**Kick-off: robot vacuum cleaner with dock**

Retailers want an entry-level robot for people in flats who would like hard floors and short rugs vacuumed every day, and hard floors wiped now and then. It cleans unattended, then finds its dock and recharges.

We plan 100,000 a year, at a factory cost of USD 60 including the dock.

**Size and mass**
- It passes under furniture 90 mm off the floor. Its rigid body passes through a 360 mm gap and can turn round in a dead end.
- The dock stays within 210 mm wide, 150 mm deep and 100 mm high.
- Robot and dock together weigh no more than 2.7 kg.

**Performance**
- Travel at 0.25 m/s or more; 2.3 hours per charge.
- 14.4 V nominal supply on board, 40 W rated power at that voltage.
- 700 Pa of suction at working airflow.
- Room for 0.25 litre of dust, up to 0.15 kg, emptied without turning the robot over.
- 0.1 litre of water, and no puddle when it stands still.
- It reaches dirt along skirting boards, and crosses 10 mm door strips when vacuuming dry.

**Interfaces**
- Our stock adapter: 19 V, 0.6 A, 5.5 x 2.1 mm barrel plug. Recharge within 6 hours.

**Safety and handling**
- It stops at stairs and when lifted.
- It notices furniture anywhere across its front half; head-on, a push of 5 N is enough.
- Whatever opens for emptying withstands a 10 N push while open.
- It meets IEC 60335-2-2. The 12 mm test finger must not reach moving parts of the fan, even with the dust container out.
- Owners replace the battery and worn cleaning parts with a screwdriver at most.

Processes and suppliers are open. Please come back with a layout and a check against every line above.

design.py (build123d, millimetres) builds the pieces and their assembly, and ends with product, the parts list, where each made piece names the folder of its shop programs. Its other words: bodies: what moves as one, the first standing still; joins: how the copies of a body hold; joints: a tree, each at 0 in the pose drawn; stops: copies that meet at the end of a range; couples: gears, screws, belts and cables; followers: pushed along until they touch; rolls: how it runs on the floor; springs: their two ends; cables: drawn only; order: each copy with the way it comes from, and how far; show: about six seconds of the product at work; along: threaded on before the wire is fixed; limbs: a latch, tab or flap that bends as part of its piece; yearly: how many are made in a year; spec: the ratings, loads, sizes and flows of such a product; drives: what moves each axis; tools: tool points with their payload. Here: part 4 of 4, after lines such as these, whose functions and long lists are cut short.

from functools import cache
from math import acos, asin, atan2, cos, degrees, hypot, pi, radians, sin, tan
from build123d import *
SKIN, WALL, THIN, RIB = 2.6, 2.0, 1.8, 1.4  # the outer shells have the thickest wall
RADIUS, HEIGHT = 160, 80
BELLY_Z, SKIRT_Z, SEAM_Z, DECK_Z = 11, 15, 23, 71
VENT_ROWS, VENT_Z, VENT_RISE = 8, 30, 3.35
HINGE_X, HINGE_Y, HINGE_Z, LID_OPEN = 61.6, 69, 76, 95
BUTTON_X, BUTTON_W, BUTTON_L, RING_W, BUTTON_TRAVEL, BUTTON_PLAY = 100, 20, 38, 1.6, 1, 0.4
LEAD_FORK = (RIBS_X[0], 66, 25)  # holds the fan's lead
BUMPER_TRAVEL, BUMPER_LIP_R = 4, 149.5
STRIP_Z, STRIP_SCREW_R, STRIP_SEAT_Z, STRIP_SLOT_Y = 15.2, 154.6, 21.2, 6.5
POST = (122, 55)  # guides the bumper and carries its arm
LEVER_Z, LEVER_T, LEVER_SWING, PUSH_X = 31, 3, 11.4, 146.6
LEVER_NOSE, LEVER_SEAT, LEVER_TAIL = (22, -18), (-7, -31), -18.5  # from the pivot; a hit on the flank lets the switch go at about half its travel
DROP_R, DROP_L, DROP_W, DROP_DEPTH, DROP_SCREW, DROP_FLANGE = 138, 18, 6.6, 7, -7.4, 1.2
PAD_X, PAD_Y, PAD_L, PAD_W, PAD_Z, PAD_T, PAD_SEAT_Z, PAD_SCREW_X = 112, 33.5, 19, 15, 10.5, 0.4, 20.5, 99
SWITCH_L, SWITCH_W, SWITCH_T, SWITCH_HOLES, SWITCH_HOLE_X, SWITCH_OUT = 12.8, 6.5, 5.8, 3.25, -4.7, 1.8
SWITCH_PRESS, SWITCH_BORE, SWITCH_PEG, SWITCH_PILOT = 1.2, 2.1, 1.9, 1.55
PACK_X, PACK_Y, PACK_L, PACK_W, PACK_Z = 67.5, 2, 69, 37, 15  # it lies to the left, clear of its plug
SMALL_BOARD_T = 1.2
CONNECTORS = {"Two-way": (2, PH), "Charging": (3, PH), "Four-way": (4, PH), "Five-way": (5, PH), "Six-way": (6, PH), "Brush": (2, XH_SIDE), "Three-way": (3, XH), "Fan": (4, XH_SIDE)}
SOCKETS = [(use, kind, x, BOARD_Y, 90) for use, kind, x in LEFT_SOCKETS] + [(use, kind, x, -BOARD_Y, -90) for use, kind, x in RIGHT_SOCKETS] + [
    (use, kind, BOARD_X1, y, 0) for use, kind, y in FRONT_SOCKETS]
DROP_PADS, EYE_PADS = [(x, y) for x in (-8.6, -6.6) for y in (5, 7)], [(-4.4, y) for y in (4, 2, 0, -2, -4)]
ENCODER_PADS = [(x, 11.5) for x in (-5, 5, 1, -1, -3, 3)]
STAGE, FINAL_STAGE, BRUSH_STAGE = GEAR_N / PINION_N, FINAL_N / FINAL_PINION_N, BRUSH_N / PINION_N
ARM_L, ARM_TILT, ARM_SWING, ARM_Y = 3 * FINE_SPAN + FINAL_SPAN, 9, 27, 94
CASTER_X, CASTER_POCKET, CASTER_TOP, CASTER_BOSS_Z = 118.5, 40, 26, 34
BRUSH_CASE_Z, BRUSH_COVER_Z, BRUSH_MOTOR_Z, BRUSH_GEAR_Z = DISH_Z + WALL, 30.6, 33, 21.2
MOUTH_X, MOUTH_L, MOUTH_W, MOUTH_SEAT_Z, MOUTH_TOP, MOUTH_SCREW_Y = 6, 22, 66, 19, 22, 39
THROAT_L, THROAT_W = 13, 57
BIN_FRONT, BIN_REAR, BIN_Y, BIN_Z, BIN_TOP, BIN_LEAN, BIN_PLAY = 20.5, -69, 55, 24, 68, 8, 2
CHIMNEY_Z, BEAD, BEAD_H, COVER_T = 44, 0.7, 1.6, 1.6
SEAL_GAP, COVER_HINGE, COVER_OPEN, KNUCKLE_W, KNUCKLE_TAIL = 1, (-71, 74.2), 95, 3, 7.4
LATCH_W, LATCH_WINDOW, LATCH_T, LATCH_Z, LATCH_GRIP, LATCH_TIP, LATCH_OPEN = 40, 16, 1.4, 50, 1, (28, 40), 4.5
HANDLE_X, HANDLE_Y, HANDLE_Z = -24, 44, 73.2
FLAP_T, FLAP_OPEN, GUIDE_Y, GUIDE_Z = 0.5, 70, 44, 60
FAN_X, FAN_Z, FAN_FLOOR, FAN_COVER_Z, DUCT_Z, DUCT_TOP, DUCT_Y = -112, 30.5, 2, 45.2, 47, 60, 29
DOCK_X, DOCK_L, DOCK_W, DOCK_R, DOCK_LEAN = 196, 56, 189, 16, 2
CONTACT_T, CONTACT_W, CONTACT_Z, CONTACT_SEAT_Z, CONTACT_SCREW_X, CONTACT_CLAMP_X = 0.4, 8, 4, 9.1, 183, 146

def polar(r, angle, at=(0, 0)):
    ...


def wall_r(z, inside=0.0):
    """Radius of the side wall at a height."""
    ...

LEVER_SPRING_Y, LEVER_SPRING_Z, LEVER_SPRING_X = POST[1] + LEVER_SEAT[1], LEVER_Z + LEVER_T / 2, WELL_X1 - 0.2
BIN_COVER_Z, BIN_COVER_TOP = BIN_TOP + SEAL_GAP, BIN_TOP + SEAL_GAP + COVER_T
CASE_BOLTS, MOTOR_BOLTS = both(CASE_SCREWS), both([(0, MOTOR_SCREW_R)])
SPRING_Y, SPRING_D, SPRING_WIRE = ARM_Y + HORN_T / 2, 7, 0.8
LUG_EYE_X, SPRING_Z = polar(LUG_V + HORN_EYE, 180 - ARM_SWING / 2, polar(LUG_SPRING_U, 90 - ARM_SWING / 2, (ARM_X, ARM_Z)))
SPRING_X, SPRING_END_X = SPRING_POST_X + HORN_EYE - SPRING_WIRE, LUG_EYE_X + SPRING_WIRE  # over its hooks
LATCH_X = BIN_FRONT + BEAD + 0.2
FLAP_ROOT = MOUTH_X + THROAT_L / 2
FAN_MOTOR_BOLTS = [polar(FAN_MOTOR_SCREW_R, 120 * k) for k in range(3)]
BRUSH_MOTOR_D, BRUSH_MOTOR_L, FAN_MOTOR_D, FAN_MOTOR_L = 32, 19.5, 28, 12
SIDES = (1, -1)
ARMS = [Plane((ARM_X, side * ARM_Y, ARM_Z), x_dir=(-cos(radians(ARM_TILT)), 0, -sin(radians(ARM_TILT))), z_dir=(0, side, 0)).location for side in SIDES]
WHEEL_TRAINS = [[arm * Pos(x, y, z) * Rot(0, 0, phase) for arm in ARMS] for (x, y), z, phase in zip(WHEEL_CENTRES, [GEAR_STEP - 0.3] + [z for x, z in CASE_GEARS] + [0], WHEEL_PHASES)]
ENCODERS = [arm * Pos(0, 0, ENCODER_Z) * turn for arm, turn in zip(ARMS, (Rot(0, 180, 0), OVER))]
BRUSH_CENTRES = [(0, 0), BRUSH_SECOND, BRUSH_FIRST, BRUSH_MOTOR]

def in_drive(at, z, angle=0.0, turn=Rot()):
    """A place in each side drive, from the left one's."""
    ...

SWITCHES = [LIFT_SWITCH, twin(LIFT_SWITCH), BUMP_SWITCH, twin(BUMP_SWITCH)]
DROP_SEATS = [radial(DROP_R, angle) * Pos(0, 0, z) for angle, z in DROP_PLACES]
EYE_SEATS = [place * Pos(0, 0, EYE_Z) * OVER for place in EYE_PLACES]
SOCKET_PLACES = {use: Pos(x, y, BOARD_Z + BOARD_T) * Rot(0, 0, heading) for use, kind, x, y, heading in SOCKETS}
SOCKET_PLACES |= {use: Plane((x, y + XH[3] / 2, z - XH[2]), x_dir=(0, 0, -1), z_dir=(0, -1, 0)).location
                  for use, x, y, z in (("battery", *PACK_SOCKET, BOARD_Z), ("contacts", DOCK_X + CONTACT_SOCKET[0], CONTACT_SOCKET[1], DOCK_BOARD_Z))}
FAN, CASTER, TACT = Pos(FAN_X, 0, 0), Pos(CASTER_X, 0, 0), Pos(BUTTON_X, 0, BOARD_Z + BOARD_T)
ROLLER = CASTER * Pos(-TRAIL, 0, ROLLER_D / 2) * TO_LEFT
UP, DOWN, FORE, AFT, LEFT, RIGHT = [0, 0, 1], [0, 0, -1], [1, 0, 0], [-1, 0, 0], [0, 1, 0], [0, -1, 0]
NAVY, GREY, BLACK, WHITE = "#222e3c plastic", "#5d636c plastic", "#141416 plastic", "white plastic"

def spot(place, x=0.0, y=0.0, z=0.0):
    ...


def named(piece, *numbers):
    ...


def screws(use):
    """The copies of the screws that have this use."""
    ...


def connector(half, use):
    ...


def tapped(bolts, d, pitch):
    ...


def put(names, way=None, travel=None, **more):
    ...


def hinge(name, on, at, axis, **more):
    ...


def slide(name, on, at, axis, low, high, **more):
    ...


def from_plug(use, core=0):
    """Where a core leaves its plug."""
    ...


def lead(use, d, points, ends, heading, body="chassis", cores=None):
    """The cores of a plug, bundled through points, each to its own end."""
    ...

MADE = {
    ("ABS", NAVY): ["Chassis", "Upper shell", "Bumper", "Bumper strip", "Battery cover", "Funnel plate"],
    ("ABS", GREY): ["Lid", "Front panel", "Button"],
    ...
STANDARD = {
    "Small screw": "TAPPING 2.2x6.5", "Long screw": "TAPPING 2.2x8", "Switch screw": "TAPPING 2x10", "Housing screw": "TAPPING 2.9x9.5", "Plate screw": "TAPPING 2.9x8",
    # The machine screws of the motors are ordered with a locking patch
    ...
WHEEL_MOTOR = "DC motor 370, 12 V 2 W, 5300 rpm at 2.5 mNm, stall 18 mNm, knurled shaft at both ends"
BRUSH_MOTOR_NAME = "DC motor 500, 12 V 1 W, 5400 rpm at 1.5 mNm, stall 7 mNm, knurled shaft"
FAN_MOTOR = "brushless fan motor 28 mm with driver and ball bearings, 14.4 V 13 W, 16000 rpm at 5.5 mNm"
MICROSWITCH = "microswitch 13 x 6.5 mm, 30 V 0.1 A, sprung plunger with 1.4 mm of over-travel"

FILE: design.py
UNITS = {  # name: what it is, material, finish, grams
    "Wheel motor": (WHEEL_MOTOR, "steel", "zinc steel", 36), "Wheel rotor": (WHEEL_MOTOR, "steel", "steel", 16),
    "Brush motor": (BRUSH_MOTOR_NAME, "steel", "zinc steel", 30), "Brush rotor": (BRUSH_MOTOR_NAME, "steel", "steel", 15),
    "Fan motor": (FAN_MOTOR, "steel", "zinc steel", 26), "Fan rotor": (FAN_MOTOR, "steel", "steel", 12),
    "Microswitch": (MICROSWITCH, "PA6", BLACK, 0.6), "Switch plunger": (MICROSWITCH, "PA6", "red plastic", 0.05),
    "Tact switch": ("tact switch 6 x 6 x 5, 24 V 50 mA", "PA6", BLACK, 0.25), "Tact plunger": ("tact switch 6 x 6 x 5, 24 V 50 mA", "PA6", BLACK, 0.05),
    "Battery": ("lithium-ion battery pack 4 x 18650, 14.4 V 3.5 Ah, with protection board and thermistor", "steel", "blue plastic", 205),
    "Encoder magnet": ("plastic-bonded ferrite encoder magnet disc 12 x 3, 14 poles", "ferrite", "dark grey plastic", 1.5),
    "Wheel bush": ("sintered bronze bush 8 x 11 x 6, oiled", "sintered bronze", "bronze", 1.9),
    "Fan grommet": ("rubber damping grommet 9 x 4.2 for a 6.4 hole", "rubber", "black rubber", 0.3),
    "Tuft": ("tuft of nylon bristles 0.2 x 75", "PA6", BLACK, 0.8),
    "HEPA pleats": ("pleated HEPA filter paper H11, 68 x 32 x 12", "paper", "white paper", 3),
    "Vent valve": ("silicone duckbill valve for a 4 mm hole, opens at 3 mbar", "silicone", "red rubber", 0.1),
    "Mesh": ("woven nylon filter mesh, 0.2 openings", "fabric", "white fabric", 0.3),
    "Hook tape": ("self-adhesive hook-and-loop tape 20 x 50", "fabric", "black fabric", 0.6),
    "Dock jack": ("barrel jack 5.5 x 2.1 for boards, 24 V 2 A", "PA6", BLACK, 1.6),
    "Beacon": ("infrared diode 5 mm, 940 nm, on a 12 mm spacer", "PC", "clear", 0.3),
    "Hinge pin": ("centre-grooved pin ISO 8743 2 x 20", "steel", "steel", 0.5), "Handle pin": ("grooved pin ISO 8741 2 x 8", "steel", "steel", 0.2),
    "Cover pin": ("grooved pin ISO 8741 2 x 6", "steel", "steel", 0.15), "Caster axle": ("grooved pin ISO 8745 3 x 20", "steel", "steel", 1.1),
    **{f"{kind} {half}": (f"JST {series[0]} {half}, {ways} ways, {series[-1]} A", "PA6", WHITE, ways / 10) for kind, (ways, series) in CONNECTORS.items() for half in ("socket", "plug")},
}
pieces = {name: {"folder": name.lower().replace(" ", "_"), "material": material, "finish": finish} for (material, finish), names in MADE.items() for name in names}
pieces |= {name: {"bought": size} for name, size in STANDARD.items()}
pieces |= {name: dict(zip(("bought", "material", "finish", "grams"), unit)) for name, unit in UNITS.items()}
pieces["Wheel motor"]["threads"], pieces["Brush motor"]["threads"], pieces["Fan motor"]["threads"] = tapped(MOTOR_BOLTS, 3, 0.5), tapped(MOTOR_BOLTS, 2.5, 0.45), tapped(FAN_MOTOR_BOLTS, 3, 0.5)
for name in ("Tuft", "Dock contact"):
    pieces[name]["flexible"] = True

DOCK = ["Dock body-1", "Dock base-1", "Dock window-1", "Dock cap-1", "Dock board-1", "Dock jack-1", *named("Beacon", 1, 2), *named("Dock contact", 1, 2), *named("Dock foot", 1, 2, 3, 4),
        connector("socket", "contacts"), connector("plug", "contacts"), *screws("dock board"), *screws("contact"), *screws("cap"), *screws("base")]
BACK_OFF, RUN, BIN_LIFT = 260, 170, 60
bodies = {
    "chassis": ["Chassis-1"],
    "lid": ["Lid-1", *named("Lid hinge", 1, 2), *named("Hinge pin", 1, 2), "Catch magnet-2", *screws("hinge")],
    "button": ["Button-1"], "tact plunger": ["Tact plunger-1"],
    "bumper": ["Bumper strip-1", "Bumper-1", "Bumper window-1", *screws("strip"), *named("Eye housing", 1, 2, 3, 4, 5), *named("Eye board", 1, 2, 3, 4, 5), *screws("eye housing"), *screws("eye")],
    "caster": ["Caster fork-1", "Caster stem-1", "Caster clip-1", "Caster axle-1"], "caster roller": ["Caster roller-1"],
    "fan": ["Fan rotor-1", "Impeller-1", "Fan clip-1"],
    "bin": ["Bin-1", "Inlet flap-1", "HEPA frame-1", "HEPA pleats-1", "Filter gasket-1", "Mesh frame-1", "Mesh-1"],
    "bin cover": ["Bin cover-1", "Cover gasket-1", *named("Cover pin", 1, 2), *named("Handle pin", 1, 2)], "bin handle": ["Bin handle-1"],
    "dock": DOCK,
}
joints = [
    hinge("lid", "chassis", (HINGE_X, 0, HINGE_Z), LEFT, range=[0, LID_OPEN], holds_by=named("Catch magnet", 2, 1)),  # they pull it shut across a gap of 0.3; open, it stands past centre
    slide("button", "chassis", (BUTTON_X, 0, HEIGHT), DOWN, 0, BUTTON_TRAVEL),
    slide("tact plunger", "chassis", spot(TACT), DOWN, 0, BUTTON_TRAVEL - BUTTON_PLAY),
    slide("bumper", "chassis", (POST[0], 0, STRIP_Z), AFT, 0, BUMPER_TRAVEL),  # it also skews on its two posts when one side is hit
    hinge("caster", "chassis", spot(CASTER, z=CASTER_TOP), UP), hinge("caster roller", "caster", spot(ROLLER), LEFT),
    hinge("fan", "chassis", spot(FAN, z=FAN_Z), UP),
    slide("bin", "chassis", (HANDLE_X, 0, BIN_Z), UP, 0, BIN_LIFT, comes_out=True, holds_by="hand", after={"lid": LID_OPEN}),  # the lid's pads hold it down
    hinge("bin cover", "bin", (COVER_HINGE[0], 0, COVER_HINGE[1]), RIGHT, range=[0, COVER_OPEN], holds_by=["Bin cover-1", "Bin-1"], after={"lid": LID_OPEN, "bin": BIN_LIFT, "latch": LATCH_OPEN}),
    hinge("bin handle", "bin cover", (HANDLE_X, 0, HANDLE_Z), LEFT, range=[0, 180], holds_by="hand", after={"lid": LID_OPEN}),
    slide("dock", "chassis", (DOCK_X, 0, 0), FORE, 0, BACK_OFF, loose=True),  # no joint: the dock stands on the floor, and the robot drives off it
]
stops = [
    {"joint": "lid", "at": 0, "between": ["Lid-1", "Upper shell-1"]}, {"joint": "lid", "at": LID_OPEN, "between": ["Lid hinge-1", "Upper shell-1"]},
    {"joint": "button", "at": 0, "between": ["Button-1", "Light ring-1"]}, {"joint": "button", "at": BUTTON_TRAVEL, "between": ["Button-1", "Upper shell-1"]},
    *[{"joint": "bumper", "at": at, "between": ["Bumper strip-1", "Chassis-1"]} for at in (0, BUMPER_TRAVEL)],
    {"joint": "bin", "at": 0, "between": ["Bin-1", "Upper shell-1"]}, {"joint": "bin cover", "at": COVER_OPEN, "between": ["Bin cover-1", "Bin-1"]},
]
couples, drives = [], [{"joint": "fan", "by": ["Fan motor-1", "Fan rotor-1"], "rated": 0.0055, "peak": 0.012, "speed": 16000 * 6}]

# The air lifts the flap, which curls over its whole width
limbs = [{"name": "flap", "of": "Inlet flap-1", "box": [[-10, -THROAT_W, -1], [FLAP_ROOT, THROAT_W, 2]], "at": [FLAP_ROOT, 0, CHIMNEY_Z + FLAP_T], "axis": LEFT, "range": [0, FLAP_OPEN]},
         {"name": "latch", "of": "Bin cover-1", "box": [[LATCH_X - 0.1, -LATCH_W, BIN_Z], [LATCH_X + 10, LATCH_W, BIN_COVER_Z - 0.5]], "at": [LATCH_X + LATCH_T / 2, 0, BIN_COVER_Z], "axis": RIGHT, "range": [0, LATCH_OPEN]}]
followers = [{"joint": "tact plunger", "between": ["Tact plunger-1", "Button-1"], "toward": -1}]
springs = [{"copy": "Button spring-1", "from": ["chassis", [BUTTON_X, 0, DECK_Z]], "to": ["button", [BUTTON_X, 0, HEIGHT - 1.6]]}]
joins = [
    ["Bumper window-1", "Bumper-1", "glue"], ["Caster stem-1", "Caster fork-1", "press"], ["Caster axle-1", "Caster fork-1", "press"], ["Impeller-1", "Fan rotor-1", "press"],
    ["Battery pad-1", "Battery cover-1", "glue"], ["Mouth gasket-1", "Mouth-1", "glue"], ["Bin gasket-1", "Upper shell-1", "glue"], ["Duct gasket-1", "Fan duct-1", "glue"],
    ["Inlet flap-1", "Bin-1", "glue"], ["Cover gasket-1", "Bin cover-1", "glue"], ["HEPA frame-1", "Bin-1", "snap"], ["HEPA pleats-1", "HEPA frame-1", "glue"], ["Mesh-1", "Mesh frame-1", "glue"],
    ["Filter gasket-1", "HEPA frame-1", "glue"], ["Catch magnet-1", "Upper shell-1", "glue"], ["Catch magnet-2", "Lid-1", "glue"],
    ["Tank top-1", "Tank tray-1", "weld"], ["Tank cap-1", "Tank top-1", "press"], ["Vent valve-1", "Tank top-1", "press"], ["Tact switch-1", "Main board-1", "solder"], ["Dock jack-1", "Dock board-1", "solder"],
    *[[connector("socket", use), "Dock board-1" if use == "contacts" else "Main board-1", "solder"] for use in SOCKET_PLACES],
    *[[connector("plug", use), connector("socket", use), "press"] for use in SOCKET_PLACES],
    *[[tape, other, how] for tape in named("Hook tape", 1, 2, 3) for other, how in (("Tank tray-1", "glue"), ("Cloth-1", "sew"))],  # the cloth only clings to the hooks, and peels off
    *[[foot, "Dock base-1", "glue"] for foot in named("Dock foot", 1, 2, 3, 4)],
]
arm_groups, brush_groups, side_brushes = [], [], []
for k, (side, word) in enumerate(zip(SIDES, ("left", "right"))):
    n, out, inward, letter, Word = k + 1, [0, side, 0], [0, -side, 0], word[0].upper(), word.title()
    tufts, pins, bolts = named("Tuft", *range(3 * k + 1, 3 * k + 4)), named("Gear pin", *range(3 * k + 1, 3 * k + 4)), (2 * k + 1, 2 * k + 2)
    case, housing, lever = f"{Word} gear case-1", f"{Word} wheel housing-1", f"{Word} bumper arm-1"
    arm, wheel, brush, bump = f"{word} arm", f"{word} wheel", f"{word} brush", f"{word} bumper arm"

    # Wheel module: the arm swings on the chassis and carries four spur stages, 59.7 to 1
    bodies[arm] = [case, f"Gear cover-{n}", f"Wheel motor-{n}", f"Encoder board-{n}", f"Wheel bush-{n}", *pins, *named("Wheel motor screw", *bolts), *screws(f"arm {letter}")]
    joints.append(hinge(arm, "chassis", spot(ARMS[k]), RIGHT, range=[0, ARM_SWING], lifted=True))
    stops += [{"joint": arm, "at": at, "between": [case, housing]} for at in (0, ARM_SWING)]
    springs.append({"copy": f"Wheel spring-{n}", "from": ["chassis", [SPRING_X, side * SPRING_Y, SPRING_Z]], "to": [arm, [SPRING_END_X, side * SPRING_Y, SPRING_Z]]})
    wheel_train = [(f"{wheel} rotor", [f"Motor pinion-{n}", f"Wheel rotor-{n}", f"Encoder magnet-{n}"], STAGE), (f"{wheel} first gear", [f"First gear-{n}"], STAGE), (f"{wheel} second gear", [f"Second gear-{n}"], STAGE),
                   (f"{wheel} third gear", [f"Third gear-{n}"], FINAL_STAGE), (wheel, [f"Wheel gear-{n}", f"Wheel-{n}", f"Tyre-{n}", screws("wheel")[k]], 1)]
    joints += [hinge(name, arm, spot(places[k]), LEFT) for (name, parts, ratio), places in zip(wheel_train, WHEEL_TRAINS)]
    drives.append({"joint": wheel, "by": [f"Wheel motor-{n}", f"Wheel rotor-{n}"], "rated": 0.11, "peak": 0.3, "speed": 530})

    # Side drive: three spur stages, 36.1 to 1; a positive turn sweeps inward at the front
    brush_train = [(f"{brush} rotor", [f"Motor pinion-{n + 2}", f"Brush rotor-{n}"], STAGE), (f"{brush} first gear", [f"First gear-{n + 2}"], STAGE), (f"{brush} second gear", [f"Second gear-{n + 2}"], BRUSH_STAGE),
                   (brush, [f"Brush gear-{n}", f"Brush hub-{n}", *tufts], 1)]
    joints += [hinge(name, "chassis", spot(in_drive(at, BRUSH_GEAR_Z)[k]), [0, 0, -side]) for (name, parts, ratio), at in zip(brush_train, reversed(BRUSH_CENTRES))]
    drives.append({"joint": brush, "by": [f"Brush motor-{n}", f"Brush rotor-{n}"], "rated": 0.04, "peak": 0.12, "speed": 900})
    for train in (wheel_train, brush_train):
        bodies |= {name: parts for name, parts, ratio in train}
        couples += [{"follows": fast[0], "drive": slow[0], "ratio": -fast[2], "between": [fast[1][0], slow[1][0]]} for fast, slow in reversed(list(zip(train, train[1:])))]

    # Bumper arm and the two switches of this side
    bodies |= {bump: [lever], f"{word} lift plunger": [f"Switch plunger-{n}"], f"{word} bump plunger": [f"Switch plunger-{n + 2}"]}
    joints += [hinge(bump, "chassis", (POST[0], side * POST[1], LEVER_Z), [0, 0, -side], range=[0, LEVER_SWING]),
               slide(f"{word} lift plunger", "chassis", spot(SWITCHES[k]), AFT, 0, SWITCH_PRESS),
               slide(f"{word} bump plunger", "chassis", spot(SWITCHES[k + 2]), out, 0, SWITCH_PRESS)]
    followers += [{"joint": bump, "between": [lever, "Bumper strip-1"], "toward": -1}, {"joint": f"{word} lift plunger", "between": [f"Switch plunger-{n}", case], "toward": -1},
                  {"joint": f"{word} bump plunger", "between": [f"Switch plunger-{n + 2}", lever], "toward": 1}]
    springs.append({"copy": f"Bumper spring-{n}", "from": ["chassis", [LEVER_SPRING_X, side * LEVER_SPRING_Y, LEVER_SPRING_Z]], "to": [bump, [POST[0] + LEVER_SEAT[0], side * LEVER_SPRING_Y, LEVER_SPRING_Z]]})

    joins += [[f"Motor pinion-{n}", f"Wheel rotor-{n}", "press"], [f"Encoder magnet-{n}", f"Wheel rotor-{n}", "press"], [f"Encoder board-{n}", f"Wheel motor-{n}", "solder"], [f"Wheel bush-{n}", f"Gear cover-{n}", "press"],
              [f"Tyre-{n}", f"Wheel-{n}", "overmould"], [f"Motor pinion-{n + 2}", f"Brush rotor-{n}", "press"], [f"Brush hub-{n}", f"Brush gear-{n}", "snap"], *[[tuft, f"Brush hub-{n}", "glue"] for tuft in tufts],
              [f"Hinge pin-{n}", f"Lid hinge-{n}", "press"], [f"Handle pin-{n}", "Bin cover-1", "press"], [f"Cover pin-{n}", "Bin cover-1", "press"], [f"Magnet-{n}", "Chassis-1", "glue"], [f"Magnet-{n + 2}", "Tank top-1", "glue"],
              [f"Magnet-{n + 2}", f"Magnet-{n}", "magnet"], [f"Wick-{n}", "Tank tray-1", "glue"], [f"Beacon-{n}", "Dock board-1", "solder"]]

    arm_groups += [
        {"group": f"{arm} cover", "steps": [put(f"Gear cover-{n}"), put(f"Wheel bush-{n}", inward, 20)]},
        {"group": wheel, "steps": [put(f"Wheel-{n}"), put(f"Tyre-{n}", inward, 25)]},
        {"group": arm, "steps": [
            put(case), put([f"Wheel motor-{n}", f"Wheel rotor-{n}"], inward, 20), put(named("Wheel motor screw", *bolts), out, 25), put(f"Motor pinion-{n}", out, 20), put(pins, out, 20),
            *[put(f"{gear} gear-{n}", out, 22) for gear in ("First", "Second", "Third", "Wheel")], put(f"@{arm} cover", out, 30), put(screws(f"arm {letter}"), out, 35),
            put(f"Encoder board-{n}", inward, 15), put(f"Encoder magnet-{n}", inward, 10), put(f"@{wheel}", out, 25), put(screws("wheel")[k], out, 20)]}]
    brush_groups += [
        {"group": f"{brush} motor", "steps": [put(f"{Word} brush cover-1"), put([f"Brush motor-{n}", f"Brush rotor-{n}"], UP, 15), put(named("Brush motor screw", *bolts), DOWN, 15), put(f"Motor pinion-{n + 2}", DOWN, 15)]},
        {"group": f"{brush} drive", "steps": [put(f"{Word} brush case-1"), put(named("Brush gear pin", n, n + 2), UP, 20), put(f"Brush gear-{n}", UP, 25), put(f"Second gear-{n + 2}", UP, 15),
                                              put(f"First gear-{n + 2}", UP, 15), put(f"@{brush} motor", UP, 15)]}]
    side_brushes += [{"group": brush, "steps": [put(f"Brush hub-{n}"), put(tufts, UP, 12)]}, put(f"@{brush}", DOWN, 20)]

INTO_BIN = [cos(radians(BIN_LEAN)), 0, sin(radians(BIN_LEAN))]
OUT_OF_BIN = [-v for v in INTO_BIN]
order = [
    put("Chassis-1"), put(named("Magnet", 1, 2), DOWN, 15),
    {"group": "caster", "steps": [put("Caster fork-1"), put("Caster stem-1", DOWN, 35), put("Caster roller-1", DOWN, 25), put("Caster axle-1", LEFT, 35)]}, put("@caster", DOWN, 35), put("Caster clip-1", path=[[-8, 0, 0], [0, 0, 40]]),
    put(named("Charging pad", 1, 2), UP, 55), put(screws("pad"), UP, 50),
    put(named("Drop sensor housing", 1, 2, 3, 4), UP, 55), put(named("Drop board", 1, 2, 3, 4), UP, 50), put(screws("drop"), UP, 50),
    put("Mouth-1", UP, 55), put(screws("mouth"), UP, 50), put("Mouth gasket-1", UP, 45),
    *brush_groups, put("@left brush drive", UP, 55), put("@right brush drive", UP, 55), put(screws("brush"), UP, 40),
    *arm_groups, put("@left arm", UP, 70), put("@right arm", UP, 70), put(["Left wheel housing-1", "Right wheel housing-1"], UP, 50), put(screws("housing"), UP, 60),
    *[put([f"Microswitch-{n}", f"Switch plunger-{n}"], UP, 45) for n in (1, 2, 3, 4)], put(screws("lift") + screws("bump"), UP, 45), put(named("Wheel spring", 1, 2), UP, 15),
    {"group": "fan", "steps": [
        put("Fan housing-1"), put(named("Fan grommet", 1, 2, 3), UP, 20), put(["Fan motor-1", "Fan rotor-1"], DOWN, 15), put(named("Fan motor screw", 1, 2, 3), UP, 20), put("Impeller-1", UP, 15),
        put("Fan clip-1", path=[[5, 0, 0], [0, 0, 10]]), put("Fan cover-1", UP, 10), put(screws("fan cover"), UP, 10), put("Fan duct-1", UP, 10), put(screws("duct"), UP, 30), put("Duct gasket-1", INTO_BIN, 10)]},
    put("@fan", UP, 55), put(named("Fan washer", 1, 2, 3), UP, 40), put(screws("fan feet"), UP, 45),
    put("Bumper strip-1", UP, 60), put(["Left bumper arm-1", "Right bumper arm-1"], UP, 55), put(named("Post washer", 1, 2), UP, 40), put(screws("post"), UP, 45), put(named("Bumper spring", 1, 2), UP, 40),
    put(named("Eye housing", 1, 2, 3, 4, 5), UP, 30), put(screws("eye housing"), UP, 35), put(named("Eye board", 1, 2, 3, 4, 5), UP, 20), put(screws("eye"), UP, 25),
    {"group": "main board", "steps": [put("Main board-1"), put(["Tact switch-1", "Tact plunger-1"], UP, 10), put([connector("socket", use) for use, *_ in SOCKETS], UP, 10),
                                      put(connector("socket", "battery"), DOWN, 10)]},
    put("@main board", UP, 20), put(screws("board"), UP, 20),
    *[put(connector("plug", use), path=[[round(v, 3) for v in from_plug(use)[2] * 7], [0, 0, 15]]) for use, *_ in SOCKETS],
    {"group": "HEPA filter", "steps": [put("HEPA frame-1"), put("HEPA pleats-1", INTO_BIN, 15), put("Filter gasket-1", OUT_OF_BIN, 10)]},
    {"group": "filters", "steps": [put("Mesh frame-1"), put("Mesh-1", OUT_OF_BIN, 10), put("@HEPA filter", OUT_OF_BIN, 10)]},
    {"group": "bin cover", "steps": [put("Bin cover-1"), put("Cover gasket-1", DOWN, 35), put("Bin handle-1", UP, 10), put("Handle pin-1", LEFT, 25), put("Handle pin-2", RIGHT, 25)]},
    {"group": "bin", "steps": [put("Bin-1"), put("Inlet flap-1", UP, 30), put("@filters", UP, 50),
                               put("@bin cover", UP, 35), put("Cover pin-1", LEFT, 12), put("Cover pin-2", RIGHT, 12)]},
    {"group": "shell", "steps": [
        put("Upper shell-1"), put("Bin gasket-1", path=[[8, 0, 0], [0, 0, 60]]), put("@bin", UP, 60),
        put(named("Lid hinge", 1, 2), UP, 12), put("Hinge pin-1", path=[[0, -22, 0], [0, 0, 10]]), put("Hinge pin-2", path=[[0, 22, 0], [0, 0, 10]]), put("Catch magnet-1", UP, 10),
        {"group": "lid", "steps": [put("Lid-1"), put("Catch magnet-2", DOWN, 10)]}, put("@lid", UP, 12), put(screws("hinge"), DOWN, 60),
        put("Button spring-1", UP, 15), put("Button-1", UP, 20), put("Light ring-1", UP, 15), put("Front panel-1", UP, 15), put(screws("panel"), DOWN, 60)]},
    put("@shell", UP, 60), put(screws("shell"), DOWN, 70),
    {"group": "bumper", "steps": [put("Bumper-1"), put("Bumper window-1", FORE, 160)]}, put("@bumper", FORE, 165), put(screws("strip"), DOWN, 35),
    put(connector("plug", "battery"), DOWN, 50), put("Battery-1", DOWN, 55), {"group": "battery cover", "steps": [put("Battery cover-1"), put("Battery pad-1", UP, 10)]}, put("@battery cover", DOWN, 20), put(screws("battery"), DOWN, 25),
    {"group": "funnel", "steps": [put("Funnel plate-1"), put("Scraper-1", UP, 20)]}, put("@funnel", DOWN, 20), put(screws("funnel"), DOWN, 25),
    put(named("Felt washer", 1, 2), DOWN, 20), *side_brushes,
    {"group": "tank", "steps": [put("Tank tray-1"), put("Tank top-1", UP, 10), put(named("Magnet", 3, 4), UP, 10), put(["Tank cap-1", "Vent valve-1"], UP, 12), put(named("Wick", 1, 2), DOWN, 10),
                                put(named("Hook tape", 1, 2, 3), DOWN, 10), put("Cloth-1", DOWN, 10)]}, put("@tank", DOWN, 25),
    {"group": "dock board", "steps": [put("Dock board-1"), put(["Dock jack-1", connector("socket", "contacts")], DOWN, 10), put(named("Beacon", 1, 2), UP, 10)]},
    {"group": "dock base", "steps": [put("Dock base-1"), put(named("Dock contact", 1, 2), UP, 45), put(screws("contact"), UP, 45), put(named("Dock foot", 1, 2, 3, 4), DOWN, 5)]},
    {"group": "dock", "steps": [put("Dock body-1"), put("Dock window-1", UP, 35), put("Dock cap-1", UP, 15), put(screws("cap"), DOWN, 90), put("@dock board", DOWN, 70), put(screws("dock board"), DOWN, 60),
                                put(connector("plug", "contacts"), DOWN, 50), put("@dock base", DOWN, 50), put(screws("base"), DOWN, 55)]},
    put("@dock", FORE, 80),
]

# Rails: 19 V 0.6 A from the adapter, through the dock's jack and board, the lead "contacts" and the contacts to the charging pads, and by the lead "dock" to the charger on the main board, which holds 9.2 W out: 0.77 A at 12 V, 0.55 A at 16.8 V;
#   14.4 V (12 to 16.8), 1.4 A in use at full suction and 2.8 A at most, from the battery by the lead "battery" (with its thermistor) through a 3 A fuse and the main switch, a MOSFET;
#   3.3 V 0.3 A from a step-down converter, which either of them feeds, so that the dock wakes and charges a flat pack.
# The button or the dock closes the main switch and the controller holds it; it lets go when idle off the dock or when the pack is low, and nothing then draws on the pack.
# Wheel motors, 0.25 A: a DRV8870 each, which limits them to 0.5 A (0.3 N m at the wheel), by the leads "wheel", which also carry 3.3 V to the encoder boards and their two phases back to the controller.
# Brush motors, 0.12 A: a DRV8870 each, which limits them to 0.27 A (0.12 N m at the brush) and shuts itself off when hot, by the leads "brush".
#   With plus on red a motor turns clockwise, seen on its shaft: the left socket has plus on red and the right one on black, so that both brushes sweep inward.
# Fan, 0.6 A at 14000 rpm and 0.9 A at 16000: its own driver, by the lead "fan" with 14.4 V, speed command and tachometer.
# Drop sensors: analogue inputs, by the leads "drop". Eyes: an analogue input each for obstacles, and a digital one for dock beams and remote, by the leads "eye". Switches: inputs with pull-ups, by the leads "lift" and "bump".
# The button is on the main board. It stops all drives, as does a lifted wheel, a drop or a stall; no motor has a brake.
SIGNAL, POWER, MAIN = 0.9, 1.1, 1.4  # cores of 28, 26 and 22 AWG
on_eye = lambda seat: [spot(seat, *at) for at in EYE_PADS]
on_drop = lambda seat: [spot(seat, x, -y, DROP_FLANGE + SMALL_BOARD_T) for x, y in DROP_PADS]
cables = [
    *lead("fan", POWER, [(43, 59, 61.5), (26, 67, 56), (-12, 66, 28), LEAD_FORK, (-48, 66, 25.5), (-72, 62, 28), (-84, 46, 29), (-95, 24, 27.5)], [(*polar(FAN_MOTOR_D / 2, 52 + 5 * k, (FAN_X, 0)), 27.5) for k in range(4)], (*polar(-1, 60), 0)),
    *lead("battery", MAIN, [(63, -38.5, 35), *[(x, -39.8, z) for x, z in (polar(5.7, 180 + 45 * k, (PACK_X, 21)) for k in range(5))], (72.5, -40.6, 35)], [(70 + 2 * k, PACK_Y - PACK_L / 2, 45) for k in (1, 0, -1)], (0, 1, 1)),
    *lead("nose eye", SIGNAL, [(127, 4, 64.5), (133.5, 1.5, 61)], on_eye(EYE_SEATS[2]), DOWN, "bumper"),
    # The leads of the dock's contacts are 160 long, so that the base lies beside the tower while they are plugged in
    *lead("contacts", POWER, [(191, -3, 29), (190, -28, 26), (200, -45, 25), (212, -28, 24), (212, 15, 24), (201, 33.5, 24), (191, 33.5, 19)], [(CONTACT_SCREW_X + 5, PAD_Y, CONTACT_SEAT_Z + CONTACT_T)], DOWN, "dock", [0]),
    *lead("contacts", POWER, [(194, 5, 27), (195, 26, 16), (204, 45, 12), (215, 28, 12), (213, -15, 14), (202, -33.5, 18), (191, -33.5, 17)], [(CONTACT_SCREW_X + 5, -PAD_Y, CONTACT_SEAT_Z + CONTACT_T)], DOWN, "dock", [1]),
]
for k, (side, word, letter) in enumerate(zip(SIDES, ("left", "right"), "LR")):
    route = lambda *points: [(x, side * y, z) for x, y, z in points]
    cables += [
        *lead(f"wheel {letter}", SIGNAL, route((62, 59, 57), (62, 58, 44), (52, 51, 35), (39, 43, 37), (36, 46, 49)), [spot(ENCODERS[k], *at, SMALL_BOARD_T) for at in ENCODER_PADS], (0, side, 0), f"{word} arm"),
        *lead(f"lift {letter}", SIGNAL, route((72, 62, 59), (71, 82, 58.5), (59, 99, 62), (50, 118, 62), (35, 123, 61)), [spot(SWITCHES[k], -5.5, SWITCH_L / 2, SWITCH_T / 2 + dz) for dz in (1, -1)], (0, -side, 0)),
        *lead(f"brush {letter}", POWER, route((80, 66, 63)), [(79 + dx * side, side * 76, BRUSH_MOTOR_Z + BRUSH_MOTOR_L) for dx in (2, -2)], DOWN),
        *lead(f"side drop {letter}", SIGNAL, route((89, 76, 60), (81, 92, 50), (75 if side > 0 else 67, 104, 37)), on_drop(DROP_SEATS[2 * k + 1]), DOWN),
        *lead(f"side eye {letter}", SIGNAL, route((101, 72, 64.5), (88, 98, 64.5), (78, 109, 61)), on_eye(EYE_SEATS[2 + 2 * side]), DOWN, "bumper"),
        *lead(f"eye {letter}", SIGNAL, route((128, 41, 63.5), (132.5, 48, 64), (128, 56, 64.5), (121, 61.5, 61)), on_eye(EYE_SEATS[2 + side]), DOWN, "bumper"),
        *lead(f"bump {letter}", SIGNAL, route((127, 30, 57), (120, 37, 46), (106, 35, 41)), [spot(SWITCHES[k + 2], -SWITCH_W, dy, SWITCH_T / 2) for dy in (1, -1)], (0, side, -0.5)),
        *lead(f"drop {letter}", SIGNAL, route((129, 19, 55), (121, 22, 46), (109, 29, 42), (107, 32, 33), (115, 32.5 - side, 28.4), (122, 33 - 3 * side, 28.6)), on_drop(DROP_SEATS[2 * k]), DOWN),
        *lead("dock", POWER, [(126, -10 - side, 57), (119, -10 - side, 46), *route((104, 18, 45), (96, 31, 41))], route((PAD_SCREW_X - 4.5, PAD_Y, PAD_SEAT_Z + PAD_T)), DOWN, cores=[k]),
    ]

product = {
    "name": "Robot vacuum and mop with charging dock",
    "yearly": 100000,
    "pieces": pieces, "bodies": bodies, "joins": joins, "joints": joints, "stops": stops, "couples": couples, "limbs": limbs, "followers": followers, "springs": springs, "drives": drives,
    "rolls": {"along": FORE, "wheels": [["left wheel", "Tyre-1"], ["right wheel", "Tyre-2"], ["caster roller", "Caster roller-1"]]},
    "tools": [{"on": "Mouth-1", "at": [MOUTH_X, 0, BELLY_Z], "payload_kg": 0.15}],
    "cables": cables,
    "order": order,
    "show": [
        {"move": {"roll": -BACK_OFF, "dock": BACK_OFF}, "seconds": 1.5},
        {"move": {"roll": RUN - BACK_OFF, "dock": BACK_OFF - RUN, "left brush": 720, "right brush": 720, "fan": 7200}, "seconds": 2, "steady": True},
        {"move": {"bumper": BUMPER_TRAVEL}, "seconds": 0.3}, {"move": {"bumper": 0}, "seconds": 0.3},
        {"move": {"roll": 0, "dock": 0}, "seconds": 1},
        {"move": {"lid": LID_OPEN}, "seconds": 0.8}, {"move": {"bin handle": 90}, "seconds": 0.4}, {"move": {"bin": BIN_LIFT}, "seconds": 0.6},
        {"move": {"bin handle": 0, "latch": LATCH_OPEN}, "seconds": 0.3}, {"move": {"bin cover": COVER_OPEN}, "seconds": 0.5},
    ],
    "spec": {"grams": 2400, "size": [None, 2 * RADIUS, None], "volts": 14.4, "watts": 40, "run_hours": 2.3,
             "loads": [{"joint": "lid", "newtons": 10}],  # a harder push on the open lid tips the robot over
             # About 6 litres a second at 16000 rpm, for a rise of 700 Pa (4 W of the motor's 9), and 8 m/s in the throat; the bore is that between the bars of the duct
             "flows": [{"of": "air", "bar": 0.007, "in": [MOUTH_X, 0, BELLY_Z + 1], "out": [-wall_r(VENT_Z, SKIN + 3), 0, VENT_Z + VENT_RISE], "open": {"flap": FLAP_OPEN}, "bore": 8}]},
}
